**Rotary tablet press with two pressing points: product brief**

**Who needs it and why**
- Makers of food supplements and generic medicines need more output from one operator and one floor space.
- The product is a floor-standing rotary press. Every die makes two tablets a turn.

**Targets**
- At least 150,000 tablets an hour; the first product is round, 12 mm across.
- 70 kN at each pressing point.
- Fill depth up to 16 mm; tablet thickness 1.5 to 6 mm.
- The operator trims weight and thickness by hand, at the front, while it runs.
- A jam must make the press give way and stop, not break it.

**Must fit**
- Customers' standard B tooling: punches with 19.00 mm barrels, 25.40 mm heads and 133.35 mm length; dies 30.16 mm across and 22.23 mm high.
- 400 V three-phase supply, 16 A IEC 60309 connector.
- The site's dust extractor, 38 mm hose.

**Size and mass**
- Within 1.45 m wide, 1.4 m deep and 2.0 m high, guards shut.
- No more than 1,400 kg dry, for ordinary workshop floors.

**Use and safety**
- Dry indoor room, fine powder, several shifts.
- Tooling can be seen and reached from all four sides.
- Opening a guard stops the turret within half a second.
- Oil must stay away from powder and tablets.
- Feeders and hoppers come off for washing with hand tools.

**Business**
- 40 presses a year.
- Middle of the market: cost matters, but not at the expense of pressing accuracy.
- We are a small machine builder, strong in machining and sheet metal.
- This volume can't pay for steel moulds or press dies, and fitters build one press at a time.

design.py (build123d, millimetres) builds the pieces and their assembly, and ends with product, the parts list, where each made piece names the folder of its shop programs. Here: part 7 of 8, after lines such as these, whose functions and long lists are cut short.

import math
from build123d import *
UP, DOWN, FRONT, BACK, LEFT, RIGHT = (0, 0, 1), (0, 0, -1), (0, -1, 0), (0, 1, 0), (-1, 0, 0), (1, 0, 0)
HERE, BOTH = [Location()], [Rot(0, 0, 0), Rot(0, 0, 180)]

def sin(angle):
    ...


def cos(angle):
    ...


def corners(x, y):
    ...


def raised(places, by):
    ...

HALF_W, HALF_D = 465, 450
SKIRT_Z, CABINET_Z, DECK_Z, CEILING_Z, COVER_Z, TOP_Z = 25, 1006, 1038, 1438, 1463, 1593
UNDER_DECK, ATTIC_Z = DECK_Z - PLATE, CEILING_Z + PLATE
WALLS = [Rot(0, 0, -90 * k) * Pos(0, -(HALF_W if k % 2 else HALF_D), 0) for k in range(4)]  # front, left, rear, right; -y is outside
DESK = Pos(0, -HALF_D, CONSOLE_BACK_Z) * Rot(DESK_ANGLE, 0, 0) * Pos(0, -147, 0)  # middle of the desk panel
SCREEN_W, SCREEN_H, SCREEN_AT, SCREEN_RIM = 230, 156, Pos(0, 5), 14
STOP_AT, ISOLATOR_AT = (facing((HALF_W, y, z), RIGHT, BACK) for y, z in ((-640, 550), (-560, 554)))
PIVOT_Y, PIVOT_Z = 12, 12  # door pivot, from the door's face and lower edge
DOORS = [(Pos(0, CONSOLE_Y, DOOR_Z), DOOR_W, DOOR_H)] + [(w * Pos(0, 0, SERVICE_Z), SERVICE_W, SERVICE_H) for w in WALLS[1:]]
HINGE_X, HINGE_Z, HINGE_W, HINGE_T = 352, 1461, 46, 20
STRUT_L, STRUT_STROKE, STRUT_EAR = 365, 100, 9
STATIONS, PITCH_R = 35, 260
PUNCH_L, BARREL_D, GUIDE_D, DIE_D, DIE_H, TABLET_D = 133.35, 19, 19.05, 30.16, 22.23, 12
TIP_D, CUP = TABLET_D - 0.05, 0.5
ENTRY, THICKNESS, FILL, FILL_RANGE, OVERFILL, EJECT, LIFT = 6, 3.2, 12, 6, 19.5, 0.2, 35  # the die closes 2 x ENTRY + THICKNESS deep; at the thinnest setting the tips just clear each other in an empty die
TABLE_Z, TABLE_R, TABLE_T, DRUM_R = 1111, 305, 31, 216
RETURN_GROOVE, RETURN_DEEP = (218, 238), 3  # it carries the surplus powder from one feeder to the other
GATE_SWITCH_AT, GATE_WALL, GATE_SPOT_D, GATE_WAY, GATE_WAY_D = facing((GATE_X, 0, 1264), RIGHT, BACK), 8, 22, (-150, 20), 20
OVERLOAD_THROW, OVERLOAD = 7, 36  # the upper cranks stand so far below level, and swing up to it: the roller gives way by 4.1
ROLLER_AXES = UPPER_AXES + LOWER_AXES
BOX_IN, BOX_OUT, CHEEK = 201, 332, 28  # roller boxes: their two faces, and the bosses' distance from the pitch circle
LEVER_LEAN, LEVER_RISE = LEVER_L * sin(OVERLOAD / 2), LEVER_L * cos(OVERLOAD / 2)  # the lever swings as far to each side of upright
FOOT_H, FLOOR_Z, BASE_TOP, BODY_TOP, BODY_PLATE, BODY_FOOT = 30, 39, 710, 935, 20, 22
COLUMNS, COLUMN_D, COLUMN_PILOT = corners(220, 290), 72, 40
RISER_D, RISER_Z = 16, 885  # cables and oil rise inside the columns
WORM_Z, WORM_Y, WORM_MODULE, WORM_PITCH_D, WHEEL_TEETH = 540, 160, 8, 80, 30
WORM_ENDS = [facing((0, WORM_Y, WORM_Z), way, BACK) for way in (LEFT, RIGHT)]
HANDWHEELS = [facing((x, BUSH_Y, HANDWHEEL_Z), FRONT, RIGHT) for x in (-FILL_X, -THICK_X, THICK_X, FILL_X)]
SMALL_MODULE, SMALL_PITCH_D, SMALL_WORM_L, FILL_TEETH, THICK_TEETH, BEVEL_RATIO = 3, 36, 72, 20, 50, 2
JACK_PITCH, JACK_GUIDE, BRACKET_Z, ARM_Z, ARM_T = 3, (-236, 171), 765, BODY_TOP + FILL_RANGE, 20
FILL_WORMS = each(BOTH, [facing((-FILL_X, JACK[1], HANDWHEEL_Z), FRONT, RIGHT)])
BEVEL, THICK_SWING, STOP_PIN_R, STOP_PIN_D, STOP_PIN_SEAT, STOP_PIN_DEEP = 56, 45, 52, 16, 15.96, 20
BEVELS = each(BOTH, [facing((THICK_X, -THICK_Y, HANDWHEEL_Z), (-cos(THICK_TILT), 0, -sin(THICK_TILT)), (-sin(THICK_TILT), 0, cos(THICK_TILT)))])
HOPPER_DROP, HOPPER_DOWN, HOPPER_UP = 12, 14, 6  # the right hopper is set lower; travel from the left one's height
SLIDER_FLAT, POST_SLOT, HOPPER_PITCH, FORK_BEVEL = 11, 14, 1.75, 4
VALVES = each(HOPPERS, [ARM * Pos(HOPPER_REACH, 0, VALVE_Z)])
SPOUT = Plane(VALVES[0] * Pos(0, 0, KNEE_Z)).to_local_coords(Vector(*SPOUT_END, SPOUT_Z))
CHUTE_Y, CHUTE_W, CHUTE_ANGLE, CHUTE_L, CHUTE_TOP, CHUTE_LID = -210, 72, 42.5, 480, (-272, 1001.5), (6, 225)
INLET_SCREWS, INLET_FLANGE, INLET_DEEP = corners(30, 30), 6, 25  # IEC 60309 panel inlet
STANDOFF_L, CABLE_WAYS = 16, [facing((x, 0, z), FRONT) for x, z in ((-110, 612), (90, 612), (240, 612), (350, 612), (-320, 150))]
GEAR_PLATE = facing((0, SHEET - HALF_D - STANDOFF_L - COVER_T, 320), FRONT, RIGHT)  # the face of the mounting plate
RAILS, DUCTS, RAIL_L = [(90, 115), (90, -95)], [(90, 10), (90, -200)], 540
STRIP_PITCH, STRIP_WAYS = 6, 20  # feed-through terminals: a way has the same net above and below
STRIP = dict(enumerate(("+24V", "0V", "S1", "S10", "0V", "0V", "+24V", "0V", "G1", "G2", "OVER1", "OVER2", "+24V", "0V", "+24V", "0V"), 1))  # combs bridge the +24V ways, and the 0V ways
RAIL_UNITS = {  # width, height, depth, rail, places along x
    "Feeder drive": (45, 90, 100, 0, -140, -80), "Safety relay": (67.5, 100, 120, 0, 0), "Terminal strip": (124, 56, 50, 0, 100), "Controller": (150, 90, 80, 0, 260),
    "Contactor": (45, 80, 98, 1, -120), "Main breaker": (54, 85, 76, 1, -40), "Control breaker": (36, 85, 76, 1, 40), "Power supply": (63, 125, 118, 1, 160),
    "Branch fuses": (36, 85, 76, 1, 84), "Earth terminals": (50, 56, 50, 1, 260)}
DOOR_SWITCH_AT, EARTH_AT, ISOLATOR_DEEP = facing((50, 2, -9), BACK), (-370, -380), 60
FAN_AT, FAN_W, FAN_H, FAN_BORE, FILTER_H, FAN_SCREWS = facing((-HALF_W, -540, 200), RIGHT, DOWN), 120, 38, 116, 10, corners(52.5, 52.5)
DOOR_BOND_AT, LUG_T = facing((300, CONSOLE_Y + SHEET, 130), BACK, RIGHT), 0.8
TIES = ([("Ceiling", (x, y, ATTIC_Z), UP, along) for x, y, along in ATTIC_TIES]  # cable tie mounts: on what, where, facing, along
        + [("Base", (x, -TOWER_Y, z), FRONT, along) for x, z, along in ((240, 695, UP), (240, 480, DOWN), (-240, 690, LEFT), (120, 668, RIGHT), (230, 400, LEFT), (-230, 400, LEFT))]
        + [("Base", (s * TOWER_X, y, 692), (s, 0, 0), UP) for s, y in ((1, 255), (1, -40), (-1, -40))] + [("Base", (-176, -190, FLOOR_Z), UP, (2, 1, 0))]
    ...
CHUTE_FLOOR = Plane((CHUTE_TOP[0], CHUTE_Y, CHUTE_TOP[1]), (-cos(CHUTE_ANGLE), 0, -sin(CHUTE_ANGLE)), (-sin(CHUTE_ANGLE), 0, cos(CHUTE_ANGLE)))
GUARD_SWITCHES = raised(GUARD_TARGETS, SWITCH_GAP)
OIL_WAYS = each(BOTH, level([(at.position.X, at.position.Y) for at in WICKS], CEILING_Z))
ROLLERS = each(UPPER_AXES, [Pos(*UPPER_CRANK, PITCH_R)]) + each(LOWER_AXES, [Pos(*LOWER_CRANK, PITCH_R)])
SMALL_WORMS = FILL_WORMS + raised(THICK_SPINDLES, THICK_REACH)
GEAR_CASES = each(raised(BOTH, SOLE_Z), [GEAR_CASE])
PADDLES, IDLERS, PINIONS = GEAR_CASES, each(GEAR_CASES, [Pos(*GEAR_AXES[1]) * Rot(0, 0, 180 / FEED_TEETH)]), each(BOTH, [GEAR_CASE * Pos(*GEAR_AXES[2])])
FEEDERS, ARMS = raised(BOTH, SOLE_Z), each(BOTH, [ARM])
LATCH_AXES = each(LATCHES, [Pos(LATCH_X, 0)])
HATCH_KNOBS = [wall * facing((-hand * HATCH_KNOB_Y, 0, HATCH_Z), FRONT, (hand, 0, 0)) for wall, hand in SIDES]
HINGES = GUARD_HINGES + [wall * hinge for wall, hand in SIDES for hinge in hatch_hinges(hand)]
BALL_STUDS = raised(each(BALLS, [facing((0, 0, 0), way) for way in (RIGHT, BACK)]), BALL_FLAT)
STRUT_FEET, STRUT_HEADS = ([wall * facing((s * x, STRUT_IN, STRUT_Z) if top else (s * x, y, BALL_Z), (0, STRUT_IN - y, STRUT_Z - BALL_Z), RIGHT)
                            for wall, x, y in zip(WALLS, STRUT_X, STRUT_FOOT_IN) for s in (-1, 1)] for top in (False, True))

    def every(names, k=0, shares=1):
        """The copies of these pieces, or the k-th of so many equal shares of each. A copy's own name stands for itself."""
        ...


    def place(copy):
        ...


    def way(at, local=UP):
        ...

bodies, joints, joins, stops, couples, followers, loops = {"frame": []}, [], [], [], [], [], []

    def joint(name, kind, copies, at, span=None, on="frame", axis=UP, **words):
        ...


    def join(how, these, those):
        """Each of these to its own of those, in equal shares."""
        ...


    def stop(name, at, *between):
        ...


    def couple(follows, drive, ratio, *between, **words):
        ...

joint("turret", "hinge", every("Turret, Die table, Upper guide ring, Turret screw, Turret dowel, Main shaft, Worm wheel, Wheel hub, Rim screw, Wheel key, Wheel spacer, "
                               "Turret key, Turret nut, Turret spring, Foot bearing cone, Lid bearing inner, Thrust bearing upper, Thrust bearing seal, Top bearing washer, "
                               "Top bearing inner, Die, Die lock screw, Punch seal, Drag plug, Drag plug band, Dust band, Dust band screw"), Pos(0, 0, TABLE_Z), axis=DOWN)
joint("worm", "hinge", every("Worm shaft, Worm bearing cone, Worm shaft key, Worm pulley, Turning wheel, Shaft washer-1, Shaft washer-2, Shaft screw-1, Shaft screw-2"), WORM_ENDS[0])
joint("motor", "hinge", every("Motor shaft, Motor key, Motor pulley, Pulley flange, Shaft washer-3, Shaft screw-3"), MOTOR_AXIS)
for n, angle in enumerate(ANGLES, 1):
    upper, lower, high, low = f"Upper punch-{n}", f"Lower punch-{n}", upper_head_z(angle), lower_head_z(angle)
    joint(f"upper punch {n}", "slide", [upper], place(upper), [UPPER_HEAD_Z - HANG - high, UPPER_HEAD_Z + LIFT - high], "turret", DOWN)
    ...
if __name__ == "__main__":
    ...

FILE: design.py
    for k, end in enumerate(("front", "rear")):
        n = k + 1
        for r, (name, axis, extra) in enumerate(((f"{end} overload", DOWN, every("Overload eccentric, Overload lever", k, 2)),
                                                 (f"{end} thickness", UP, every("Eccentric shaft, Thickness wheel", k, 2) + ["Dial spindle-1"] * (1 - k)))):
            i = 2 * r + k
            joint(name, "hinge", every("Eccentric key, Hub set screw, Grease nipple, Roller bearing inner, Grease ring, Thrust washer", i, 4) + extra
                  + [f"Shaft washer-{i + 4}", f"Shaft screw-{i + 4}"], ROLLER_AXES[i] * Pos(0, 0, PITCH_R), [-THICK_SWING, THICK_SWING] if r else [0, OVERLOAD], axis=axis)
            joint(f"{end} {('upper', 'lower')[r]} roller", "hinge", every("Pressure roller, Roller bearing outer", i, 4), ROLLERS[i], on=name)
        stop(f"{end} overload", 0, f"Overload lever-{n}", f"Stop block-{n}")
        joint(f"{end} spring seat", "slide", every("Spring seat, Overload spring", k, 2), place(f"Spring seat-{n}"), [0, 2 * LEVER_LEAN])
        followers.append({"joint": f"{end} spring seat", "between": [f"Spring seat-{n}", f"Overload lever-{n}"], "toward": -1})
        stop(f"{end} spring seat", 2 * LEVER_LEAN, f"Spring seat-{n}", f"Sleeve nut-{n}")
        w, turns = 2 - k, THICK_SWING * THICK_TEETH * BEVEL_RATIO
        joint(f"{end} thickness wheel", "hinge", every("Handwheel, Handwheel key, Lock knob", w, 4) + [f"{('Short', 'Long')[k]} thickness shaft-1", f"Bevel box input-{n}", f"Cross pin-{n + 6}"],
              HANDWHEELS[w], [-turns, turns], holds_by=[f"Handwheel-{w + 1}", f"Panel bush-{w + 1}"])
        joint(f"{end} thickness worm", "hinge", [f"Worm spindle-{n}", f"Adjusting worm-{n + 2}", f"Bevel box output-{n}", f"Cross pin-{n + 2}", f"Cross pin-{n + 4}"], SMALL_WORMS[k + 2])
        couple(f"{end} thickness worm", f"{end} thickness wheel", 1 / BEVEL_RATIO, f"Bevel box output-{n}", f"Bevel box input-{n}", unit=True)
        couple(f"{end} thickness", f"{end} thickness worm", 1 / THICK_TEETH, f"Thickness wheel-{n}", f"Adjusting worm-{n + 2}")

    for k, side in enumerate(("left", "right")):
        n, w, turns, drop = k + 1, 3 * k, 360 * FILL_TEETH * FILL_RANGE / JACK_PITCH, k * HOPPER_DROP
        joint(f"{side} fill wheel", "hinge", every("Handwheel, Handwheel key, Lock knob", w, 4) + [f"{('Long', 'Short')[k]} fill shaft-1", f"Adjusting worm-{n}", f"Cross pin-{n}"],
              FILL_WORMS[k], [-turns, turns], holds_by=[f"Handwheel-{w + 1}", f"Panel bush-{w + 1}"])
        joint(f"{side} fill nut", "hinge", [f"Fill wheel-{n}"], place(f"Fill wheel-{n}"))
        joint(f"{side} fill", "slide", every("Weight cam, Weight cam guide, Jack screw, Jack nut", k, 2) + [f"Shaft washer-{n + 7}", f"Shaft screw-{n + 7}"],
              place(f"Jack screw-{n}"), [-FILL_RANGE, FILL_RANGE])
        couple(f"{side} fill nut", f"{side} fill wheel", -1 / FILL_TEETH, f"Fill wheel-{n}", f"Adjusting worm-{n}")
        couple(f"{side} fill", f"{side} fill nut", -JACK_PITCH / 360, f"Jack screw-{n}", f"Fill wheel-{n}")
        stop(f"{side} fill", -FILL_RANGE, f"Weight cam-{n}", "Body-1")
        stop(f"{side} fill", FILL_RANGE, f"Shaft washer-{n + 7}", f"Fill bracket-{n}")
        joint(f"{side} paddle", "hinge", every("Paddle, Paddle ring, Paddle gear, Paddle screw", k, 2), PADDLES[k])
        joint(f"{side} pinion", "hinge", every("Feeder pinion, Feeder motor shaft, Pinion pin", k, 2), place(f"Feeder pinion-{n}"))
        joint(f"{side} idler", "hinge", [f"Idler gear-{n}"], place(f"Idler gear-{n}"))
        couple(f"{side} idler", f"{side} paddle", -1, f"Idler gear-{n}", f"Paddle gear-{n}")
        couple(f"{side} pinion", f"{side} idler", -1, f"Feeder pinion-{n}", f"Idler gear-{n}")
        joint(f"{side} hopper clamp", "screw", [f"Hopper clamp knob-{n}"], place(f"Hopper clamp knob-{n}"), [0, 7 * 360], pitch=1.25, comes_out=True)
        joint(f"{side} hopper screw", "hinge", [f"Hopper screw-{n}"], place(f"Hopper screw-{n}"), [(drop + mm) * 360 / HOPPER_PITCH for mm in (-HOPPER_DOWN, HOPPER_UP)], axis=DOWN,
              after={f"{side} hopper clamp": 180})
        joint(f"{side} hopper", "slide", every("Hopper fork, Fork slider, Hopper barrel, Hopper rim, Hopper cone, Hopper throat, Hopper spout, Valve body, Valve ring, Hopper lug, Hopper lug screw", k, 2),
              place(f"Hopper fork-{n}"), [drop - HOPPER_DOWN, drop + HOPPER_UP], holds_by=[f"Hopper clamp knob-{n}", f"Fork slider-{n}"])
        couple(f"{side} hopper", f"{side} hopper screw", HOPPER_PITCH / 360, f"Fork slider-{n}", f"Hopper screw-{n}")
        stop(f"{side} hopper", drop - HOPPER_DOWN, f"Fork slider-{n}", f"Hopper post-{n}")
        stop(f"{side} hopper", drop + HOPPER_UP, f"Fork slider-{n}", f"Post cap-{n}")
        joint(f"{side} valve", "hinge", every("Valve lever, Valve flap, Valve pin, Flap pin", k, 2), VALVES[k], [0, 90], on=f"{side} hopper", axis=FRONT, holds_by=[f"Valve ring-{n}", f"Valve lever-{n}"])
        for angle in (0, 90):
            stop(f"{side} valve", angle, f"Valve pin-{n}", f"Valve body-{n}")
        joint(f"{side} hatch", "hinge", [f"{side.title()} hatch-1"] + every("Hatch screw, Hatch latch barrel, Hatch latch nut", k, 2) + every("Hinge moving leaf", k + 4, 6),
              HINGES[8 + 2 * k] * Pos(0, -HINGE_T / 2), [0, 90], axis=LEFT, after={f"{side} hatch knob": 90})
        joint(f"{side} hatch knob", "hinge", every("Hatch knob, Hatch cam", k, 2) + [f"Latch cam screw-{n + 4}"], HATCH_KNOBS[k], [0, 90], f"{side} hatch")
        stop(f"{side} hatch", 0, f"{side.title()} hatch-1", f"Door keeper-{n + 4}")

    for k, side in enumerate(("front", "left", "rear", "right")):
        n, leaf = k + 1, f"Service door-{k}" if k else "Console door-1"
        swing = 90 + round(math.degrees(math.asin(DOORS[k][0].position.Z / (DOORS[k][2] - PIVOT_Z))))  # open, a door lies on the floor
        joint(f"{side} door", "hinge", [leaf] + every("Door seal, Door earth stud, Door earth nut") * (k == 0) + every("Door hinge leaf, Door hinge screw, Latch case, Latch strap, Strap screw", k, 4),
              DOORS[k][0] * Pos(0, PIVOT_Y, PIVOT_Z), [0, swing], axis=RIGHT, after={f"{side} latch": 90}, holds_by=[f"Door hinge block-{2 * n}", f"Door hinge leaf-{2 * n}"])
        joint(f"{side} latch", "hinge", [f"Latch handle-{n}", f"Door cam-{n}", f"Latch cam screw-{n}"], LATCH_AXES[k], [0, 90], f"{side} door", DOWN)
        stop(f"{side} door", 0, leaf, f"Door keeper-{n}")
        own = "Side guard, Side guard screw, Hinge backing, Bracket screw, Bracket washer, Bracket nut" if k % 2 else "Front guard, Front guard screw"
        joint(f"{side} guard", "hinge", every(own, k // 2, 2) + every("Handle end, Handle tube, Handle screw, Strut bracket, Strut pin, Switch target", k, 4) + every("Hinge moving leaf", k, 6),
              WALLS[k] * Pos(0, -HINGE_T / 2, HINGE_Z), [0, 90], axis=LEFT, holds_by=[f"Gas strut tube-{2 * n}", f"Gas strut rod-{2 * n}"])
        stop(f"{side} guard", 90, f"Hinge moving leaf-{2 * n}", f"Hinge fixed leaf-{2 * n}")
        for i in (2 * k, 2 * k + 1):
            spare = STRUT_L - (STRUT_HEADS[i].position - STRUT_FEET[i].position).length
            joint(f"strut {i + 1} foot", "hinge", [f"Gas strut rod-{i + 1}"], STRUT_FEET[i], axis=RIGHT)
            joint(f"strut {i + 1}", "slide", [f"Gas strut tube-{i + 1}"], STRUT_HEADS[i], [spare - STRUT_STROKE, spare], f"strut {i + 1} foot")
            loops.append({"between": [f"strut {i + 1}", f"{side} guard"], "at": STRUT_HEADS[i].position, "axis": way(STRUT_HEADS[i], RIGHT)})

    joint("key switch", "hinge", ["Switch key-1"], place("Switch key-1"), [0, 90], axis=DOWN, holds_by=["Key switch-1", "Switch key-1"])
    joint("fan", "hinge", ["Fan rotor-1"], place("Fan rotor-1"))
    joint("isolator", "hinge", ["Isolator handle-1"], ISOLATOR_AT, [0, 90], holds_by=["Isolator body-1", "Isolator handle-1"])
    joint("emergency stop", "slide", ["Stop button-1"], STOP_AT, [0, 4], axis=DOWN, holds_by=["Stop button body-1", "Stop button-1"])

    for these, those in (("Foot bearing cone, Lid bearing inner, Top bearing inner", "Main shaft"), ("Foot bearing cup", "Gearbox"), ("Main shaft seal", "Gearbox lid"),
                         ("Thrust bearing upper, Thrust bearing seal, Drag plug band", "Turret"), ("Punch seal", "Turret, Upper guide ring"), ("Oil wick", "Oil jet block"),
                         ("Paddle bush", "Gear case"), ("Pinion bush", "Gear case"), ("Idler pin", "Gear case"),
                         ("Thickness stop pin, Rail dowel, Fill cam dowel", "Body"), ("Pull-down cam dowel", "Lead-in rail"),
                         ("Body dowel, Gearbox dowel", "Base"), ("Turret dowel", "Turret"), ("Inner needle bearing, Outer needle bearing", "Beam"), ("Inner eccentric bush, Outer eccentric bush", "Body"),
                         ("Worm bearing cone", "Worm shaft"), ("Worm bearing cup", "Worm bearing cap"), ("Worm shaft seal", "Worm bearing cap"), ("Pulley flange", "Motor pulley"),
                         ("Roller bearing outer", "Pressure roller"), ("Roller bearing inner", "Overload eccentric, Eccentric shaft"),
                         ("Thrust washer", "Overload eccentric, Eccentric shaft"), ("Weight cam guide", "Weight cam"),
                         ("Post pin", "Post cap"), ("Post pin", "Hopper post"), ("Valve ring", "Valve body"), ("Flap pin", "Valve flap"), ("Valve pin", "Valve lever"), ("Flap pin", "Valve lever"),
                         ("Pinion pin", "Feeder motor shaft"), ("Strut pin", "Strut bracket"),
                         ("Cross pin", "Adjusting worm, Bevel box output, Bevel box input"),
                         ("Cross pin", "Long fill shaft, Short fill shaft, Worm spindle, Worm spindle, Short thickness shaft, Long thickness shaft"),
                         ("Dial nut, Standoff", "Front panel"), ("Console nut", ", ".join(["Console floor, Console front"] * 3)), ("Hinge pin", "Hinge fixed leaf"), ("Desk nut", "Console front"),
                         ("Access nut", "Top cover"),
                         ("Isolator block", "Isolator body"), ("Earth stud", "Console floor"), ("Hose cuff", "Dust elbow, Dust port, Dust port")):
        join("press", these, those)  # the drag plugs' band, the V-ring and the hose cuffs are stretched on, and the isolator's block clips on
    for these, those in (("Fork slider", "Hopper fork"), ("Hopper rim", "Hopper barrel"), ("Hopper lug", "Hopper barrel"), ("Hopper cone", "Hopper barrel"),  # TIG
                         ("Hopper throat", "Hopper cone"), ("Hopper throat", "Valve body"), ("Hopper spout", "Valve body"), ("Funnel floor", "Funnel"), ("Chute lid", "Chute"), ("Door earth stud", "Console door"),
                         ("Console floor, Console left side, Console right side", "Console front"),
                         ("Console left side, Console right side", "Console floor"), ("Door hinge block", "Console front, Left panel, Rear panel, Right panel"),
                         ("Door keeper", "Console front, Left panel, Rear panel, Right panel, Left panel, Right panel")):
        join("weld", these, those)
    join("glue", "Tie mount", ", ".join(tie[0] for tie in TIES))
    join("glue", "Legend plate", "Desk panel")
    join("glue", "Deck wiper", "Deck half")
    join("glue", "Door seal", "Console door")
    join("snap", "Duct lid", "Wiring duct")
    join("glue", "Front seal, Side seal", "Ceiling")
    join("glue", "Front sill seal", "Deck half")
    join("glue", "Side sill seal", "Deck half")
    join("glue", "Switch target", "Front guard-1, Side guard-1, Front guard-2, Side guard-2")
    join("rests", "Column collar", "Deck half-1, Deck half-2, Deck half-2, Deck half-1")
    TOP_RAIL, LOW_RAIL = (", ".join(name for name, unit in RAIL_UNITS.items() if unit[3] == k) for k in (0, 1))
    join("snap", TOP_RAIL, "DIN rail-1")
    join("snap", LOW_RAIL, "DIN rail-2")

    # ============================================================ order of assembly
    FAR = 1000

    def step(copies, source=None, travel=FAR, **words):
        return [{"put": every(copies) if isinstance(copies, str) else copies, **({"from": source, "travel": travel} if source else {}), **words}]

    def in_turn(names, source, k=0, shares=1):
        """These pieces one after the other, all from one side."""
        return [s for name in names.split(", ") for s in step(every(name, k, shares), source)]

    def fit(names, k=0, shares=1, local=UP):
        """Each copy along its own axis."""
        steps = []
        for name in names.split(", "):
            copies = every(name, k, shares)
            for source in dict.fromkeys(tuple(way(place(c), local)) for c in copies):
                steps += step([c for c in copies if tuple(way(place(c), local)) == source], source)
        return steps

    def group(name, steps, source=None, **words):
        return [{"group": name, "steps": steps}] + step([f"@{name}"], source, **words)

    def twice(steps):
        """The steps of the front and left station, then those of the other, with its copies and its ways."""
        return [s for k, side in enumerate(BOTH) for s in steps(k, lambda names: every(names, k, 2), lambda *moves: [way(side, m) for m in moves] if moves[1:] else way(side, moves[0]))]

    def ties(host):
        return fit(", ".join(f"Tie mount-{n}" for n, tie in enumerate(TIES, 1) if tie[0] == host))

    def door_switch(n):
        return fit(f"Door switch-{n}, Switch lock nut-{n + 4}") if n else []

    def roller_steps(i, source):
        out, back = way(ROLLER_AXES[i]), way(ROLLER_AXES[i], DOWN)
        bearings = [s for j, side in enumerate((back, out)) for s in step(every("Roller bearing inner, Roller bearing outer", 2 * i + j, 8), side) + step(every("Thrust washer", 2 * i + j, 8), side)]
        return (fit(("Inner needle bearing, Outer needle bearing", "Inner eccentric bush, Outer eccentric bush")[i // 2], i % 2, 2)
                + group(f"roller {i + 1}", step(every("Pressure roller", i, 4)) + bearings[:2] + fit("Grease ring", i, 4) + bearings[2:], source)
                + fit(("Overload eccentric", "Eccentric shaft")[i // 2], i % 2, 2) + fit("Eccentric key", i, 4, RIGHT)
                + [s for name in ("Shaft washer", "Shaft screw") for s in step([f"{name}-{i + 4}"], path=[[40 * v for v in back], [FAR * v for v in source]])])

    def door_steps(k, leaf):
        out, inward = way(DOORS[k][0], FRONT), way(DOORS[k][0], BACK)
        return (step([f"Door keeper-{k + 1}"], inward) + door_switch(k) + step(every("Door hinge block, Door hinge leaf", k, 4), way(DOORS[k][0], (0, 1, 0.3)))
                + group(f"door {k + 1}", step([leaf]) + (step("Door seal", UP) + fit("Door earth stud, Door earth nut") if k == 0 else []) + step(every("Latch case, Latch handle", k, 4), out) + in_turn("Latch strap, Strap screw", inward, k, 4), out)
                + [s for c in every("Door hinge screw", k, 4) for s in step([c], path=[[20 * v for v in way(place(c))], [FAR * v for v in inward]])]
                + step([f"Door cam-{k + 1}"], inward) + step([f"Latch cam screw-{k + 1}"], inward))

    def side_wall(k, own, to):
        side = ("Left", "Right")[k]
        swing = next({"at": j["at"], "axis": j["axis"], "angle": 90} for j in joints if j["name"] == f"{side.lower()} hatch")
        leaf = (step([f"{side} hatch-1"]) + in_turn("Hinge moving leaf", to(LEFT), k + 4, 6) + fit("Hatch screw", k, 2)
                + step(own("Hatch latch barrel, Hatch knob"), to(LEFT)) + fit("Hatch latch nut", k, 2))
        return group(f"{side.lower()} wall", step([f"{side} panel-1"]) + step([f"Door keeper-{k + 5}"], to(RIGHT)) + door_steps(2 * k + 1, f"Service door-{2 * k + 1}")
                     + door_switch(k + 4) + ties(f"{side} panel")
                     + in_turn("Hinge fixed leaf", to(LEFT), k + 4, 6) + fit("Hinge screw", k + 4, 6) + group(f"hatch {k + 1}", leaf, to(LEFT), turn=swing)
                     + step([f"Hinge pin-{2 * k + 9}"], DOWN) + step([f"Hinge pin-{2 * k + 10}"], UP) + fit("Hatch cam", k, 2) + fit("Latch cam screw", k + 4, 6),
                     path=to((-240 * cos(CHUTE_ANGLE), 0, -240 * sin(CHUTE_ANGLE)), (-FAR, 0, 0)))

    def guard(k, pane, fixings):
        out = way(WALLS[k], FRONT)
        return (group(f"guard {k + 1}", step(every(pane, k // 2, 2)) + step(every("Handle end, Handle tube", k, 4), out) + fit("Handle screw, Switch target", k, 4)
                      + in_turn("Hinge moving leaf", out, k, 6) + fixings, out) + fit("Hinge pin", 2 * k, 12, DOWN) + fit("Hinge pin", 2 * k + 1, 12))

    def strut_head(i):
        return step(every("Gas strut rod, Gas strut tube", i, 8), way(WALLS[i // 2], BACK)) + fit("Strut pin", i, 8, (DOWN, UP)[i % 2])

    def strut_foot(i, exits):
        n = 1 + min(range(8), key=lambda j: (BALL_STUDS[j].position - STRUT_FEET[i].position).length)
        return step([f"Strut spacer-{n}"], path=exits) + step([f"Strut shoulder screw-{n}"], path=[way(BALL_STUDS[n - 1], (0, 0, 35)), *exits])

    def end_guard(k):
        fixings = fit("Strut bracket", k, 4, BACK) + fit("Front guard screw", k // 2, 2) + strut_head(2 * k) + strut_head(2 * k + 1)
        return guard(k, "Front guard", fixings) + [s for i, side in ((2 * k, -FAR), (2 * k + 1, FAR)) for s in strut_foot(i, [[0, 0, 100], way(WALLS[k], (side, 0, 0))])]

    def side_guard(k):
        out = [way(WALLS[k], (0, -FAR, 0))]
        return ([s for j, i in enumerate((2 * k, 2 * k + 1), k - 1)
                 for s in group(f"stay {i + 1}", step(every("Strut bracket", i, 8)) + fit("Bracket screw", j, 4) + strut_head(i), path=out) + strut_foot(i, out)]
                + guard(k, "Side guard", fit("Hinge backing", k // 2, 2, BACK) + fit("Side guard screw", k // 2, 2)) + fit("Bracket washer, Bracket nut", k // 2, 2))

    gearbox = (step("Gearbox") + fit("Sight glass, Drain plug")
               + group("main shaft", step("Main shaft") + fit("Wheel key", local=RIGHT) + group("wheel", step("Wheel hub") + fit("Worm wheel, Rim screw"), UP)
                       + fit("Wheel spacer") + step("Lid bearing inner, Lid bearing outer", UP) + step("Foot bearing cone, Foot bearing cup", DOWN), UP)
               + step("Worm shaft", LEFT, 450, lead=math.pi * WORM_MODULE, at=WORM_ENDS[0].position)
               + [s for k in (0, 1) for s in step(every("Worm bearing cone, Worm bearing cup", k, 2), way(WORM_ENDS[k]))]
               + [s for k in (0, 1) for s in group(f"cap {k + 1}", step(every("Worm bearing cap", k, 2)) + fit("Bearing shim, Cap ring", k, 2, DOWN), way(WORM_ENDS[k]))]
               + fit("Cap screw, Worm shaft seal") + fit("Worm shaft key", local=RIGHT) + in_turn("Lid shim, Lid gasket, Gearbox lid, Lid screw, Main shaft seal, Breather plug", UP)
               + group("sensor", step("Turret sensor") + fit("Sensor nut-2") + step("Sensor bracket", LEFT) + fit("Sensor nut-1"), RIGHT) + fit("Sensor bracket screw")
               + ties("Gearbox lid") + fit("Turret key", local=RIGHT))
    motor = (step("Motor plate") + step("Motor case, Motor shaft", UP) + step("Motor nut-1, Motor nut-3", FRONT) + step("Motor nut-2, Motor nut-4", BACK) + fit("Motor screw")
             + fit("Motor key", local=RIGHT) + group("motor pulley", step("Motor pulley") + step("Pulley flange-1", RIGHT) + step("Pulley flange-2", LEFT), LEFT)
             + fit("Shaft washer-3, Shaft screw-3"))
    body = (step("Body") + ties("Body") + roller_steps(2, DOWN) + roller_steps(3, DOWN) + fit("Thickness stop pin, Thickness wheel, Hub set screw-3, Hub set screw-4, Grease nipple-4")
            + twice(lambda k, own, to: group(f"thickness drive {k + 1}", step(own("Worm bracket")) + step([f"Adjusting worm-{k + 3}"], to(FRONT)) + fit("Worm spindle", k, 2)
                                             + step(own("Bevel box case, Bevel box input, Bevel box output"), way(BEVELS[k], DOWN)) + fit(f"Cross pin-{k + 3}, Cross pin-{k + 5}", local=DOWN),
                                             way(BEVELS[k], LEFT))
                    + group(f"fill drive {k + 1}", step(own("Fill bracket")) + step(own("Fill wheel"), to(RIGHT)) + step([f"Adjusting worm-{k + 1}"], to(LEFT)), to(LEFT))
                    + fit("Fill bracket screw", k, 2) + step([f"{('Long', 'Short')[k]} fill shaft-1"], FRONT) + fit(f"Cross pin-{k + 1}"))
            + fit("Worm bracket screw, Bevel box screw") + step("Long thickness shaft, Short thickness shaft", FRONT) + twice(lambda k, own, to: step([f"Cross pin-{k + 7}"], path=to((30, 0, 0), (0, -FAR, 0))))
            + in_turn("Jack screw, Weight cam, Weight cam guide, Jack nut", UP) + fit("Shaft washer-8, Shaft washer-9, Shaft screw-8, Shaft screw-9")
            + in_turn("Ejection cam, Lead-in rail, Rail dowel, Track screw", UP) + fit("Oil fitting-5, Oil fitting-6, Thrust bearing nipple")
            + twice(lambda k, own, to: step(own("Loading plug"), path=to((0, 0, -60), (-FAR, 0, 0)))))
    turret = (step("Turret") + fit("Punch seal", 0, 2) + fit("Turret dowel, Die table, Die") + group("guide ring", step("Upper guide ring") + fit("Punch seal", 1, 2), UP) + fit("Turret screw")
              + fit("Die lock screw") + step("Lower punch", DOWN) + fit("Drag plug") + in_turn("Drag plug band, Thrust bearing seal", DOWN) + fit("Dust band", local=LEFT) + fit("Dust band screw"))
    beam = (step("Beam") + ties("Beam") + roller_steps(0, UP) + roller_steps(1, UP)
            + fit("Overload lever, Hub set screw-1, Hub set screw-2, Grease nipple-1, Grease nipple-2") + step("Oil jet block", DOWN) + fit("Oil jet screw, Oil wick") + step(every("Oil fitting")[:4], UP)
            + fit("Beam cover, Lever hood", local=FRONT) + fit("Beam cover screw"))
    front_wall = (step("Front panel") + step("Dial nut, Standoff", BACK) + fit("Panel bush, Panel bush nut, Grommet, Thickness dial, Dial screw")
                  + in_turn("Mounting plate, Mounting plate screw, DIN rail, Wiring duct, Inverter, Braking resistor, Rail screw", FRONT) + step(TOP_RAIL, FRONT) + step(LOW_RAIL, FRONT)
                  + ties("Front panel") + ties("Mounting plate"))
    console = (step("Console front") + step("Desk nut", path=[way(DESK, (0, 0, -60)), [FAR, 0, 0]]) + step("Console floor", DOWN) + step("Console nut", path=[[0, -8, 0], [FAR, 0, 0]])
               + step("Console left side", LEFT) + step("Console right side", RIGHT)
               + door_steps(0, "Console door-1") + step("Stop button body, Stop button", RIGHT) + step("Isolator body, Isolator handle", RIGHT)
               + step("Switch nut-2, Switch nut-3", path=[[-80, 0, 0], [0, FAR, 0]]) + step("Isolator block", path=[[-80, 0, 0], [0, FAR, 0]]) + fit("Earth stud, Fan filter", local=DOWN) + fit("Fan screw")
               + [s for names in ("Fan frame, Fan rotor", "Fan nut") for s in step(names, path=[[60, 0, 0], [0, FAR, 0]])]
               + [s for names in ("Earth nut", "Tie mount-32, Tie mount-33, Tie mount-53") for s in step(names, path=[[0, 0, 60], [0, FAR, 0]])])
    desk = step("Desk panel") + fit("Legend plate") + step("Touchscreen, Screen glass", way(DESK)) + fit("Screen screw") + step("Key switch, Switch key", way(DESK)) + fit("Switch nut-1")

    def deck_half(k, own, to):
        balls = [(1, 4), (2, 3)][k]
        return group(f"deck {k + 1}", step(own("Deck half")) + step(own("Deck wiper"), DOWN)
                     + [s for n in (2 * k + 1, 2 * k + 2) for name in ("Guard switch", "Switch lock nut")
                        for s in step(f"{name}-{n}", path=[way(GUARD_SWITCHES[n - 1], (0, 0, 60)), [0, 0, -FAR]])]
                     + fit(", ".join(f"{name}-{n}" for name in ("Ball post", "Ball post screw") for n in balls))
                     + step(own("Feeder motor case, Feeder motor shaft"), DOWN) + fit("Feeder motor screw", k, 2)
                     + group(f"chute {k + 1}", step(own("Chute")) + step(own("Chute lid"), to(tuple(CHUTE_FLOOR.z_dir))), DOWN)
                     + fit("Chute screw, Chute nut", 2 * k + 1, 4), to(LEFT))

    def funnel(k, own, to):
        return (group(f"funnel {k + 1}", step(own("Funnel")) + step(own("Funnel floor"), DOWN) + step(own("Tablet fence"), to(FRONT)) + fit("Fence screw", k, 2), UP) + fit("Chute screw", 2 * k, 4)
                + step(every("Chute nut", 2 * k, 4), path=to((0, 0, -40), (0, -FAR, 0))))

    def feeder(k, own, to):
        case = (step(own("Gear case")) + fit("Paddle bush, Pinion bush, Idler pin", k, 2) + group(f"paddle {k + 1}", step(own("Paddle")) + fit("Paddle ring", k, 2), DOWN)
                + fit("Paddle gear, Paddle screw, Idler gear", k, 2))
        return group(f"feeder {k + 1}", step(own("Feeder")) + step(own("Groove plough"), DOWN) + fit("Plough screw", k, 2) + group(f"gear case {k + 1}", case, UP)
                     + step(own("Take-off blade"), to(FRONT)) + step(own("Scraper"), UP) + fit("Blade screw", 2 * k, 4) + step(every("Blade screw", 2 * k + 1, 4), path=to((0, 10, 0), (0, 0, FAR)))
                     + step(own("Return blade"), UP) + fit("Return blade screw", k, 2), path=to((0, 0, RETURN_DEEP), (-110, 0, 0), (0, 0, FAR)))

    def hopper(k, own, to):
        along = way(VALVES[k], RIGHT)
        return (group(f"hopper {k + 1}", step(own("Hopper barrel")) + step(own("Hopper rim"), UP) + fit("Hopper lug", k, 2, BACK) + in_turn("Hopper cone, Hopper throat, Valve body", DOWN, k, 2)
                      + fit("Hopper spout", k, 2, DOWN) + step(own("Valve flap"), UP) + fit("Valve ring", k, 2), path=[[0, 0, 218 + k * HOPPER_DROP], way(VALVES[k], -SPOUT), [0, 0, FAR]])
                + step(own("Hopper lug screw"), along) + step(own("Valve lever"), path=[way(VALVES[k], (0, -70, 0)), to((-FAR, 0, 0))]) + fit("Valve pin", k, 2)
                + step(own("Flap pin"), path=[way(VALVES[k], (13, 0, 0)), [0, 0, FAR]]))

    order = (step("Base") + [s for k in range(4) for s in group(f"foot {k + 1}", step(every("Levelling pad", k, 4)) + fit("Pad lock nut", k, 4), DOWN)] + ties("Base") + fit("Earth screw")
             + [s for c in (every("Motor stud"), every("Motor plate nut", 0, 2)) for s in step(c, path=[[0, 0, 60], [-FAR, 0, 0]])]
             + group("motor", motor, path=[[0, 0, 40], [-FAR, 0, 0]]) + step(every("Motor plate nut", 1, 2), path=[[0, 0, 25], [-FAR, 0, 0]])
             + group("gearbox", gearbox, UP) + fit("Gearbox screw, Gearbox dowel, Worm pulley, Turning wheel, Shaft washer-1, Shaft washer-2, Shaft screw-1, Shaft screw-2")
             + step("Drive belt", in_place="wound")  # the endless belt is slipped over its pulleys while the motor plate is raised
             + step("Belt guard", path=[[-104, 0, 0], [0, 0, 30], [-FAR, 0, 0]]) + fit("Belt guard screw, Oil pump, Oil pump screw")
             + group("body", body, UP) + [s for side, ns in ((-1, (1, 4)), (1, (2, 3))) for s in step([f"Body screw-{n}" for n in ns], path=[[0, 0, 130], [side * FAR, 0, 0]])]
             + fit("Body dowel, Turret shim") + step("Thrust bearing upper, Thrust bearing lower", UP) + group("turret", turret, UP) + fit("Turret spring, Turret nut, Top bearing washer")
             + fit("Fill cam", local=LEFT)
             + twice(lambda k, own, to: step(own("Fill cam dowel"), path=to((0, 0, 30), (-FAR, 0, 0))) + step(own("Fill cam screw"), path=to((0, 0, 30), (-FAR, 0, 0))) + step(own("Pull-down cam"), path=to((0, 12, 0), (FAR / 5, FAR, 0)))
                     + step(own("Pull-down cam dowel"), path=to((0, 0, 42), (0, FAR, 0))) + step(own("Pull-down cam screw"), path=to((0, 0, 42), (0, FAR, 0))))
             + fit("Corner post, Post screw") + twice(deck_half) + fit("Deck screw, Column collar") + twice(funnel) + fit("Feeder pillar")
             + [s for k in range(6) for s in group(f"leveller {k + 1}", step(every("Levelling screw", k, 6)) + fit("Levelling lock nut", k, 6, DOWN), UP)] + twice(feeder)
             + fit("Feeder screw") + fit("Pinion pin", local=DOWN) + fit("Feeder pinion") + twice(lambda k, own, to: in_turn("Gear lid gasket, Gear lid", way(GEAR_CASES[k], RIGHT), k, 2)
                     + step(own("Gear lid screw"), path=to((0, 0, 10), (-FAR, 0, 0)))) + fit("Gear case screw")
             + twice(lambda k, own, to: group(f"nozzle {k + 1}", step(own("Dust nozzle")) + step(own("Nozzle band"), to(FRONT)) + fit("Band screw", k, 2), to(FRONT))
                     + [s for name in ("Nozzle screw", "Dust elbow") for s in step(own(name), path=to((0, 0, -30), (0, -FAR, -FAR / 2)))])
             + [s for n, y in ((1, -FAR), (2, FAR)) for s in step(f"Hose cuff-{n}", path=[[25, 0, 0], [0, y, -FAR / 2]])] + step("Upper punch", UP)
             + group("gated cam", step("Upper dwell cam") + step("Loading gate", UP) + fit("Gate screw"), path=[[14, 0, 0], [0, 0, FAR]]) + step("Plain dwell cam", path=[[-14, 0, 0], [0, 0, FAR]])
             + twice(lambda k, own, to: step(own("Upper press cam"), path=to((0, 14, 0), (0, 0, FAR)))) + fit("Lowering cam, Ledge screw, Lowering cam screw")
             + step("Top bearing inner, Top bearing outer", UP) + fit("Cam disc, Upper cam screw")
             + [s for name in ("Gate switch", "Gate switch nut") for s in step(name, path=[[50, 0, 0], [0, 0, FAR]])] + fit("Column") + group("beam", beam, UP) + fit("Cam disc screw")
             + group("ceiling", step("Ceiling") + fit("Cover spacer, Spacer screw, Oil line grommet, Gate cable grommet, Hopper collar, Oil manifold, Manifold screw") + ties("Ceiling"), UP)
             + fit("Column washer, Column nut, Stop block, Stop block screw, Spring rod, Rod sleeve, Spring seat, Sleeve nut, Overload spring, Spring adjuster, Spring lock nut")
             + twice(lambda k, own, to: step(own("Rod rest"), path=to((15, 0, 0), (0, 0, FAR)))
                     + [s for copy in (f"Overload switch-{k + 1}", f"Switch lock nut-{k + 10}") for s in step(copy, path=to((-60, 0, 0), (0, 0, FAR)))]
                     + group(f"post {k + 1}", step(own("Hopper post")) + step(own("Post lock nut"), DOWN), UP))
             + fit("Rod rest screw, Lifting pillar")
             + group("front wall", front_wall + group("console", console, FRONT) + fit("Console screw"), FRONT)
             + fit("Dial spindle, Grease nipple-3") + step("Handwheel key", path=[[10, 0, 0], [0, -FAR, 0]]) + fit("Handwheel, Lock knob")

             + step("Duct lid", path=[[0, -110, 0], [0, 0, FAR]]) + group("desk", desk, way(DESK)) + fit("Desk screw")
             + group("rear wall", step("Rear panel") + door_steps(2, "Service door-2") + step("Dust port", FRONT) + fit("Dust port nut, Hose cuff-3, Mains inlet, Inlet screw, Inlet nut") + step("Hose cuff-4", path=[[-25, 0, 0], [0, -FAR, 0]])
                     + ties("Rear panel"), BACK)
             + twice(side_wall) + fit("Panel screw") + fit("Front seal, Side seal, Front sill seal, Side sill seal", local=FRONT)
             + group("canopy", step("Top cover") + fit("Access nut")
                     + [s for k in range(4) for s in fit("Hinge fixed leaf", k, 6, FRONT) + step(every("Hinge screw", k, 6), path=[way(WALLS[k], (0, 40, 0)), [0, 0, -FAR]])], UP)
             + fit("Top cover screw, Access lid, Access screw, Lifting eye") + twice(lambda k, own, to: group(f"fork {k + 1}", step(own("Fork slider")) + fit("Hopper fork", k, 2, RIGHT), UP))
             + fit("Post cap, Hopper screw, Post pin") + twice(lambda k, own, to: step(own("Hopper clamp knob"), path=[way(ARMS[k], (-12, 0, 0)), [0, 0, FAR]]))
             + twice(hopper) + end_guard(0) + end_guard(2) + side_guard(1) + side_guard(3))

    # ============================================================ cables and hoses
    # Supplies: 400 V three-phase from the rear inlet through the isolator and a C16 breaker, 9.5 A; 24 V 10 A from the power supply behind a C6 breaker,
    # in three branches fused at 4 A: the two feeders and the controls.
    # Main motor, 8.2 A: contactor, inverter, screened 4x2.5 cable. Feeder motors, 24 V 2.5 A: a speed controller and a 2x1 cable each.
    # Oil pump, 24 V 0.8 A: a controller output, 2x0.75 cable. Touchscreen and key switch: the controller, a cable each.
    # The stop button's two contacts go to the safety relay on two channels. The four guard switches and five door switches (door harness) pass one of the relay's clock signals on
    # in series, and the loading gate's switch (head harness) the other, so that a short or a break stops the press too. The relay has the inverter brake into its resistor at once,
    # which stops the turret in 0.2 s; after 0.5 s it opens both torque-off inputs and the contactor. It is reset from the touchscreen, and only if the contactor has opened.
    # The two overload switches (head harness) and the turret's sensor are inputs of the controller. The base, console, its door, motor, inverter and supply have earth wires.
    # The console's fan, 24 V 0.25 A, runs whenever the supply is on.
    harnesses = []

    def port(copy, at, out, by="ferrule", row=RIGHT, pitch=6):
        here = place(copy)
        return {"on": copy, "by": by, "at": (here * Pos(*at)).position, "out": way(here, out), "row": way(here, row), "pitch": pitch}

    def terminals(copy, side, x=0, pitch=6):
        """The upper (1) or lower (-1) terminals of a device on a rail."""
        return port(copy, (x, side * RAIL_UNITS[copy.rpartition("-")[0]][1] / 2, 26), (0, side, 0), pitch=pitch)

    def strip(side, first, last):
        """These ways of the terminal strip, each by its number."""
        pins = {str(n): terminals("Terminal strip-1", side, (n - (STRIP_WAYS + 1) / 2) * STRIP_PITCH)["at"] for n in range(first, last + 1)}
        return terminals("Terminal strip-1", side, (first + last - STRIP_WAYS - 1) / 2 * STRIP_PITCH) | {"pins": pins}

    def on_way(n, to, size, amps):
        return [STRIP[n], f"strip.{n}", to, size, amps]

    def sensor(copy):
        return port(copy, (0, 0, 40 if copy.startswith("Door") else 50), UP, "M8 4" if copy.startswith(("Door", "Guard", "Gate")) else "M8 3")

    def through(k, dx=0):
        """From the console through a grommet into the machine."""
        x, _, z = CABLE_WAYS[k].position
        return [x + dx, -HALF_D - 15, z], [x + dx, 15 - HALF_D, z]

    def harness(name, ends, runs, d, holds=(), **words):
        """A hold tN is a tie round the bundle, d across, on the N-th mount."""
        names = {p for run in runs for p in (run["via"] if isinstance(run, dict) else run) if isinstance(p, str) and p[1:].isdigit() and p[0] == "t"}
        mounts = {t: f"Tie mount-{t[1:]}" for t in sorted(names)}
        held = {t: {"tie": m, "at": (place(m) * Pos(0, 0, 5.3 + d / 2)).position, "along": way(place(m), RIGHT)} for t, m in mounts.items()}
        harnesses.append({"name": name, "ends": ends, "holds": held | dict(holds), "runs": runs, **words})

    def cable(name, kind, d, a, b, via, cores=(), **words):
        cores = [[net, str(n), str(n), colour, amps] for n, (net, colour, amps) in enumerate(cores, 1)]
        harness(name, {"a": a, "b": b}, [["a", *via, "b"]], d, cables=[{"kind": kind, "d": d, "from": "a", "to": "b"} | ({"cores": cores} if cores else {})], **words)

    def phases(nets, amps):
        return [*zip(nets, ("brown", "black", "grey"), [amps] * 3), ("PE", "green-yellow", 0)]

    def pair(plus, minus, amps):
        return [(plus, "red", amps), (minus, "black", amps)]

    def ducted(name, k, drops, ends, runs, wires):
        """A trunk in a duct, which breaks out at each of the drops, from left to right."""
        spot = (GEAR_PLATE * Pos(*DUCTS[k], 26)).position
        holds = {f"at {e}": {"at": [drops[e]["at"].X, spot.Y, spot.Z], "along": RIGHT} for e in drops}
        trunk = [[a, round(holds[b]["at"][0] - holds[a]["at"][0]), b] for a, b in zip(holds, list(holds)[1:])]
        stubs = [[f"at {e}", round(abs(drops[e]["at"].Z - spot.Z)), e] for e in drops]
        harness(name, drops | ends, [{"via": run, "in": f"Wiring duct-{k + 1}"} for run in trunk] + stubs + [{"via": run, "cover": "ties"} for run in runs], 9, holds, wires=wires, after="@front wall")

    WALL_ON = {"after": "@front wall"}
    cable("Mains", "4x2.5 cable", 9.6, port("Isolator block-1", (0, 24, -45), BACK, pitch=10), port("Mains inlet-1", (0, 0, -INLET_DEEP), DOWN, pitch=10),
          [520, [405, -545, 625], [360, -500, 615], *through(3), [385, -370, 670], [430, -290, 760], "t29", 208, "t34", 208, "t28", 245, [400, 360, 775]], phases(("L1", "L2", "L3"), 9.5))
    cable("Main motor", "4x2.5 screened cable", 10.1, port("Inverter-1", (-30, -110, 100), FRONT, pitch=10), port("Motor case-1", (-165, 0, 65), LEFT, row=UP, pitch=10),
          [565, [-320, -545, 165], *through(4), [-320, -330, 180], [-275, -255, 125], "t17", 305, [-85, -140, 90], [-65, -80, 180]], phases("UVW", 8.2), **WALL_ON)
    cable("Left feeder", "2x1 cable", 6, terminals("Feeder drive-1", 1), port("Feeder motor case-1", (-85, 0, -54), DOWN, "lead"),
          [375, [-130, -492, 570], *through(0, -8), [-150, -370, 670], "t10", 315, [-295, -320, 730], [-275, -240, 830], "t18", 310, [-280, -95, 850], [-385, -75, 890]], pair("F1+", "F1-", 2.5), **WALL_ON)
    cable("Right feeder", "2x1 cable", 6, terminals("Feeder drive-2", 1), port("Feeder motor case-2", (-85, 0, -54), DOWN, "lead"),
          [460, [-90, -492, 570], *through(0, 8), [-50, -365, 660], "t11", 230, [260, -360, 668], "t41", 270, [255, -225, 745], [245, -190, 820], "t19", 370, [290, -20, 850], [390, 65, 890]],
          pair("F2+", "F2-", 2.5), **WALL_ON)
    cable("Oil pump", "2x0.75 cable", 5.6, terminals("Controller-1", 1, 20), port("Oil pump-1", (0, -65, 200), FRONT, "lead"),
          [370, [260, -492, 570], *through(2, 8), [244, -365, 580], "t9", 350, [290, -365, 360], [365, -320, 265]], pair("OIL", "0V", 0.8), **WALL_ON)
    cable("Turret sensor", "3x0.34 cable", 4.5, terminals("Controller-1", 1, 50), sensor("Turret sensor-1"),
          [620, [295, -510, 560], *through(2, -8), [175, -330, 625], [140, -175, 660], "t47", 135, [165, -15, 690]], pair("+24V", "0V", 0.02) + [("TURNS", "white", 0.01)], **WALL_ON)
    cable("Touchscreen", "4x0.34 screened cable", 5.8, terminals("Controller-1", 1, -55), port("Touchscreen-1", (SCREEN_W / 2 - SCREEN_RIM, 0, -22), RIGHT, row=BACK, pitch=5),
          [245, [200, -505, 555], [170, -575, 605]], pair("+24V", "0V", 0.3) + [("A", "white", 0.01), ("B", "yellow", 0.01)])
    cable("Key switch", "2x0.5 cable", 5, terminals("Controller-1", 1, -15), port("Key switch-1", (0, 0, -45), DOWN), [160, [238, -530, 540]], pair("+24V", "KEY", 0.01))
    cable("Stop button", "4x0.5 cable", 5.8, terminals("Safety relay-1", 1), port("Stop button body-1", (0, 0, -50), DOWN, pitch=5),
          [190, "t54", 325, [290, -560, 535]], [(f"STOP{n}", colour, 0.05) for n, colour in enumerate(("brown", "white", "blue", "black"), 1)], **WALL_ON)
    cable("Braking resistor", "2x1.5 cable", 7, port("Inverter-1", (70, 60, 110), RIGHT, row=BACK, pitch=10), port("Braking resistor-1", (68, 0, 16), RIGHT, "lead", BACK),
          [245, [-150, -560, 480]], pair("BR+", "BR-", 10), **WALL_ON)
    harness("Fan", {"strip": strip(1, 15, 16), "fan": port("Fan frame-1", (FAN_W / 2, -30, 10), RIGHT, "lead", BACK)},
            [["strip", 650, [130, -530, 495], [150, -580, 430], [185, -600, 220], [175, -600, 60], "t32", 245, "t33", 235, "t53", 165, "fan"]], 5.6,
            cables=[{"kind": "2x0.75 cable", "d": 5.6, "from": "strip", "to": "fan", "cores": [[STRIP[15], "15", "1", "red", 0.25], [STRIP[16], "16", "2", "black", 0.25]]}], **WALL_ON)
    ducted("Power", 1, {"contactor": terminals("Contactor-1", -1, pitch=10), "main": terminals("Main breaker-1", -1, pitch=18), "control": terminals("Control breaker-1", -1, pitch=18),
                        "supply": terminals("Power supply-1", -1, pitch=8), "earth": terminals("Earth terminals-1", -1)},
           {"isolator": port("Isolator block-1", (0, -24, -45), FRONT, pitch=10), "inverter": port("Inverter-1", (35, -110, 100), FRONT, pitch=10),
            "base": {"on": "Earth screw-1", "by": "ring M6", "at": [*EARTH_AT, FLOOR_Z], "out": RIGHT, "row": UP},
            "console": port("Earth nut-1", (0, 0, -LUG_T), LEFT, "ring M6", UP)},
           [["isolator", 230, [400, -500, 420], "t31", 335, [392, -485, 160], [355, -492, 120], "at earth"], ["at contactor", 245, [-195, -500, 122], [-250, -560, 160], "inverter"],
            ["at contactor", 380, [-200, -485, 115], [-290, -485, 130], [-308, -450, 140], [-310, -395, 90], "base"], ["at supply", 230, [200, -496, 110], [225, -530, 50], "console"]],
           [[f"L{n}", f"isolator.{n}", f"main.{n}", "2.5 mm2 black", 9.5] for n in (1, 2, 3)] + [[f"K{n}", f"contactor.{n}", f"inverter.{n}", "2.5 mm2 black", 8.8] for n in (1, 2, 3)]
           + [[f"C{n}", f"control.{n}", f"supply.{n}", "1.5 mm2 black", 0.7] for n in (1, 2)]
           + [["PE", f"earth.{n}", to, "2.5 mm2 green-yellow"] for n, to in enumerate(("base.1", "inverter.4", "supply.3", "isolator.4", "console.1"), 1)])
    harness("Door bond", {end: port(copy, (0, 0, -LUG_T), RIGHT, "ring M6", UP) for end, copy in (("a", "Earth nut-2"), ("b", "Door earth nut-1"))},
            [["a", 220, [385, -635, 75], "b"]], 3.7, wires=[["PE", "a.1", "b.1", "2.5 mm2 green-yellow flex"]], **WALL_ON)
    ducted("Control", 0, {"left": terminals("Feeder drive-1", -1), "contactor": terminals("Contactor-1", 1), "right": terminals("Feeder drive-2", -1),
                          "main": terminals("Main breaker-1", 1, pitch=18), "relay": terminals("Safety relay-1", -1, pitch=4.4), "control": terminals("Control breaker-1", 1, pitch=18),
                          "fuses": terminals("Branch fuses-1", 1), "strip": strip(-1, 1, len(STRIP)), "supply": terminals("Power supply-1", 1)},
           {"plc": terminals("Controller-1", -1, pitch=5), "inverter": port("Inverter-1", (70, -10, 70), RIGHT, row=BACK, pitch=5)},
           [["at left", 95, [-180, -515, 330], "inverter"], ["at supply", 150, [250, -492, 335], "plc"]],
           [[f"B{n}", f"main.{n}", f"{to}.{n}", "2.5 mm2 black", amps] for to, pins, amps in (("contactor", (1, 2, 3), 8.8), ("control", (1, 2), 0.7)) for n in pins]
           + [[net, a, b, "1.5 mm2 red", amps] for net, a, b, amps in (("DC+", "supply.1", "fuses.1", 7.5), ("DCL", "fuses.2", "left.1", 2.5), ("DCR", "fuses.3", "right.1", 2.5))]
           + [on_way(n, to, "1.5 mm2 red", amps) for n, to, amps in ((1, "fuses.4", 2.5), (7, "relay.1", 0.4), (13, "plc.1", 1.5))]
           + [on_way(n, f"{to}.2", "1.5 mm2 blue", amps) for n, to, amps in ((2, "supply", 7.5), (5, "left", 2.5), (6, "right", 2.5), (8, "relay", 0.4), (14, "plc", 1.5))]
           + [on_way(n, to, "0.75 mm2 blue", 0.2) for n, to in (
               (3, "relay.8"), (4, "relay.5"), (9, "relay.14"), (10, "relay.15"), (11, "plc.9"), (12, "plc.10"), (15, "contactor.6"), (16, "contactor.5"))]
           + [[net, a, b, "0.75 mm2 blue", 0.2] for net, a, b in (
               ("COIL", "relay.3", "contactor.4"), ("READY", "relay.4", "plc.3"), ("FEED1", "plc.4", "left.3"), ("FEED2", "plc.5", "right.3"), ("RUN", "plc.6", "inverter.1"),
               ("SPEED", "plc.7", "inverter.2"), ("0V", "plc.8", "inverter.3"), ("ENABLE", "relay.6", "left.4"), ("ENABLE", "relay.7", "right.4"), ("BRAKE", "relay.9", "inverter.4"),
               ("STO1", "relay.10", "inverter.5"), ("STO2", "relay.11", "inverter.6"), ("OPENED", "contactor.7", "relay.12"), ("RESET", "plc.11", "relay.13"))])

    def in_series(signal, first, switches):
        """A chain on four ways of the strip. Each switch takes its supply on pins 1 and 3, and passes the safety signal from pin 2 to pin 4."""
        pins = [f"strip.{first + 2}", *(f"{s}.{n}" for s in switches for n in (2, 4)), f"strip.{first + 3}"]
        wires = [[f"{signal}{k}", a, b, "0.34 mm2 orange", 0.05] for k, (a, b) in enumerate(zip(pins[::2], pins[1::2]), 1)]
        for source, n, colour in ((first, 1, "brown"), (first + 1, 3, "blue")):
            chain = [f"strip.{source}", *(f"{s}.{n}" for s in switches)]
            wires += [[STRIP[source], a, b, f"0.34 mm2 {colour}", 0.25] for a, b in zip(chain, chain[1:])]
        return wires

    def riser(n):
        x, y = COLUMNS[n]
        return [x + 60, y, RISER_Z - 20], [x + 25, y, RISER_Z - 2], [x, y, RISER_Z + 30], [x, y, TABLE_Z], [x, y, ATTIC_Z + 40]

    harness("Head", {"strip": strip(1, 7, 14), "over1": sensor("Overload switch-1"), "over2": sensor("Overload switch-2"), "gate": sensor("Gate switch-1") | {"exit": UP}},
            [{"via": run, "cover": "braid"} for run in (
                ["strip", 415, [100, -492, 570], *through(1, 8), [200, -375, 620], "t8", 95, "t40", 915, *riser(1), [245, -290, 1505], "t1"],
                ["t1", 195, [345, -325, 1452], [315, -390, 1452], "t50", 202, "t2", 160, "t52", 160, "t3", 250, [-300, -365, 1490], "over1"],
                ["t1", 365, [345, -255, 1452], [210, -120, 1452], "t4", 355, [200, 150, 1452], [300, 205, 1452], "t5", 255, [290, 335, 1480], "over2"],
                ["t5", 220, [310, 370, 1452], "t6", 238, "t45", 258, "t7", 170, [-285, 398, 1450], [-312, 350, 1450], "t49", 195, "t48", 255, [-165, 55, 1478],
                 [*GATE_WAY, ATTIC_Z + 15], [*GATE_WAY, CEILING_Z - 15], "t51", 105, "gate"])], 6.2,
            wires=in_series("G", 7, ["gate"]) + [on_way(10 + n, f"over{n}.3", "0.34 mm2 black", 0.02) for n in (1, 2)]
            + [wire for n, pole, size in ((13, 1, "0.34 mm2 brown"), (14, 2, "0.34 mm2 blue"))
               for wire in (on_way(n, f"over1.{pole}", size, 0.04), [STRIP[n], f"over1.{pole}", f"over2.{pole}", size, 0.02])], **WALL_ON)
    GUARDS = {f"guard{n}": sensor(copy) | {"exit": DOWN} for n, copy in enumerate(every("Guard switch"), 1)}
    HATCHES = {f"door{n}": sensor(copy) for n, copy in enumerate(every("Door switch"), 1)}
    harness("Doors", GUARDS | HATCHES | {"strip": strip(1, 1, 4)},
            [{"via": run, "cover": "braid"} for run in (
                ["strip", 345, [65, -492, 570], *through(1, -8), [95, -425, 690], "t20", 197, "t44", 197, "t21", 210, [-420, -400, 730], "t23", 210, "t24", 195, [-370, -50, 700], "door1"],
                ["t23", 225, [-400, -370, 765], [-362, -388, 830], "door4"],
                ["t20", 250, "t22", 230, [420, -400, 730], "t25", 240, "t26", 41, "breakout", 184, "t42", 205, "t27", 225, [420, 405, 730], "t43", 185, "t30", 205, [30, 355, 700], "door2"],
                ["t22", 180, [370, -440, 760], "t46", 145, [358, -410, 925], "door5"], ["breakout", 170, [380, -10, 705], "door3"],
                ["t21", 175, [-385, -440, 760], "t55", 195, [-398, -425, 930], "guard1"], ["t55", 245, [-365, -420, 935], [-385, -350, 965], "guard2"],
                ["t27", 220, [452, 392, 770], "t56", 145, "guard3"], ["t56", 160, "guard4"])], 5.5,
            {"breakout": {"at": [452, -50, 730], "along": BACK}},
            wires=in_series("S", 1, ("door1", "door4", "guard2", "guard1", "door5", "door3", "guard4", "guard3", "door2")))

    def oil_line(name, a, b, via, after="@front wall"):
        cable(name, "nylon oil hose", 4, a, b, via, after=after)

    OUTLETS = [port("Oil pump-1", (x, 0, 230), UP, "fitting") for x in (25, 0, -25)]
    JETS = [port(copy, (0, 0, 16), UP, "fitting") for copy in every("Oil fitting")]
    oil_line("Oil riser", OUTLETS[0], port("Oil manifold-1", (0, 0, 28), UP, "fitting"), [690, [380, -130, 370], [300, 230, 560], "t14", 1290, *riser(2), [195, 265, 1515], [30, 15, 1525]])
    oil_line("Right track oil", OUTLETS[1], JETS[5], [465, [350, -150, 420], "t15", 330, [345, -5, 820], [352, 12, 930]], "@body")
    oil_line("Left track oil", OUTLETS[2], JETS[4], [290, [335, -250, 370], [290, -340, 400], "t12", 475, "t13", 515, [-295, -320, 420], [-295, -70, 580], "t16", 305, [-295, -30, 800], [-350, -12, 925]], "@body")
    for k, (x, y) in enumerate(corners(1, 1)):
        oil_line(f"Jet oil {k + 1}", port("Oil manifold-1", (45 * x, 28 * y, 10), (0, y, 0), "fitting"), JETS[k], [80, f"t{36 + k}", 330,
                 [88 * x, 200 * y, 1490], (OIL_WAYS[k] * Pos(0, 0, 7)).position])
    CUFFS = [port(cuff, (0, 0, 0), UP, "fitting") | {"on": spigot, "drawn": cuff} for cuff, spigot in zip(every("Hose cuff"), every("Dust elbow, Dust port, Dust port"))]
    cable("Front dust hose", "PU suction hose", 38, CUFFS[0], CUFFS[2],
          [590, [190, -372, 985], [320, -350, 935], [410, -275, 845], "t35", 545, [410, -20, 808], [348, 105, 817], [352, 240, 885]])
    cable("Rear dust hose", "PU suction hose", 38, CUFFS[1], CUFFS[3], [298, [178, 374, 959]])

    # ============================================================ tolerances
    def seat(at, d, size, position=None, ra=0.8):
        return {"at": at, "d": d, "size": size, "ra": ra} | ({"position": position} if position else {})

    def drawing(datums, *features):
        return {"general": "ISO 2768-mK", "datums": datums, "features": features}

    def on_axes(axes, z, d, size, position=None, ra=0.8):
        return [seat(at.position, d, size, position, ra) for at in raised(axes, z)]

    def roller_seats(axes, inner, outer):
        return on_axes(axes, BOX_IN + 15, inner[1], "H7", 0.06) + on_axes(axes, BOX_OUT - 20, outer[1], "H7", 0.07)

    def faces(places, band, **words):
        return [{"at": at.position, "place": band, **words} for at in places]

    STATION_BAND = 0.06  # true position of guides and die seats
    PUNCH = drawing([(0, 0, 0), (BARREL_D / 2, 0, PUNCH_L / 2)], seat((0, 0, PUNCH_L / 2), BARREL_D, "h6", ra=0.2), seat((0, 0, PUNCH_L - 5), TIP_D, "h6", 0.025, 0.2),
                    {"at": (0, 0, PUNCH_L - CUP), "place": 0.03})  # the working length sets the tablets' weight
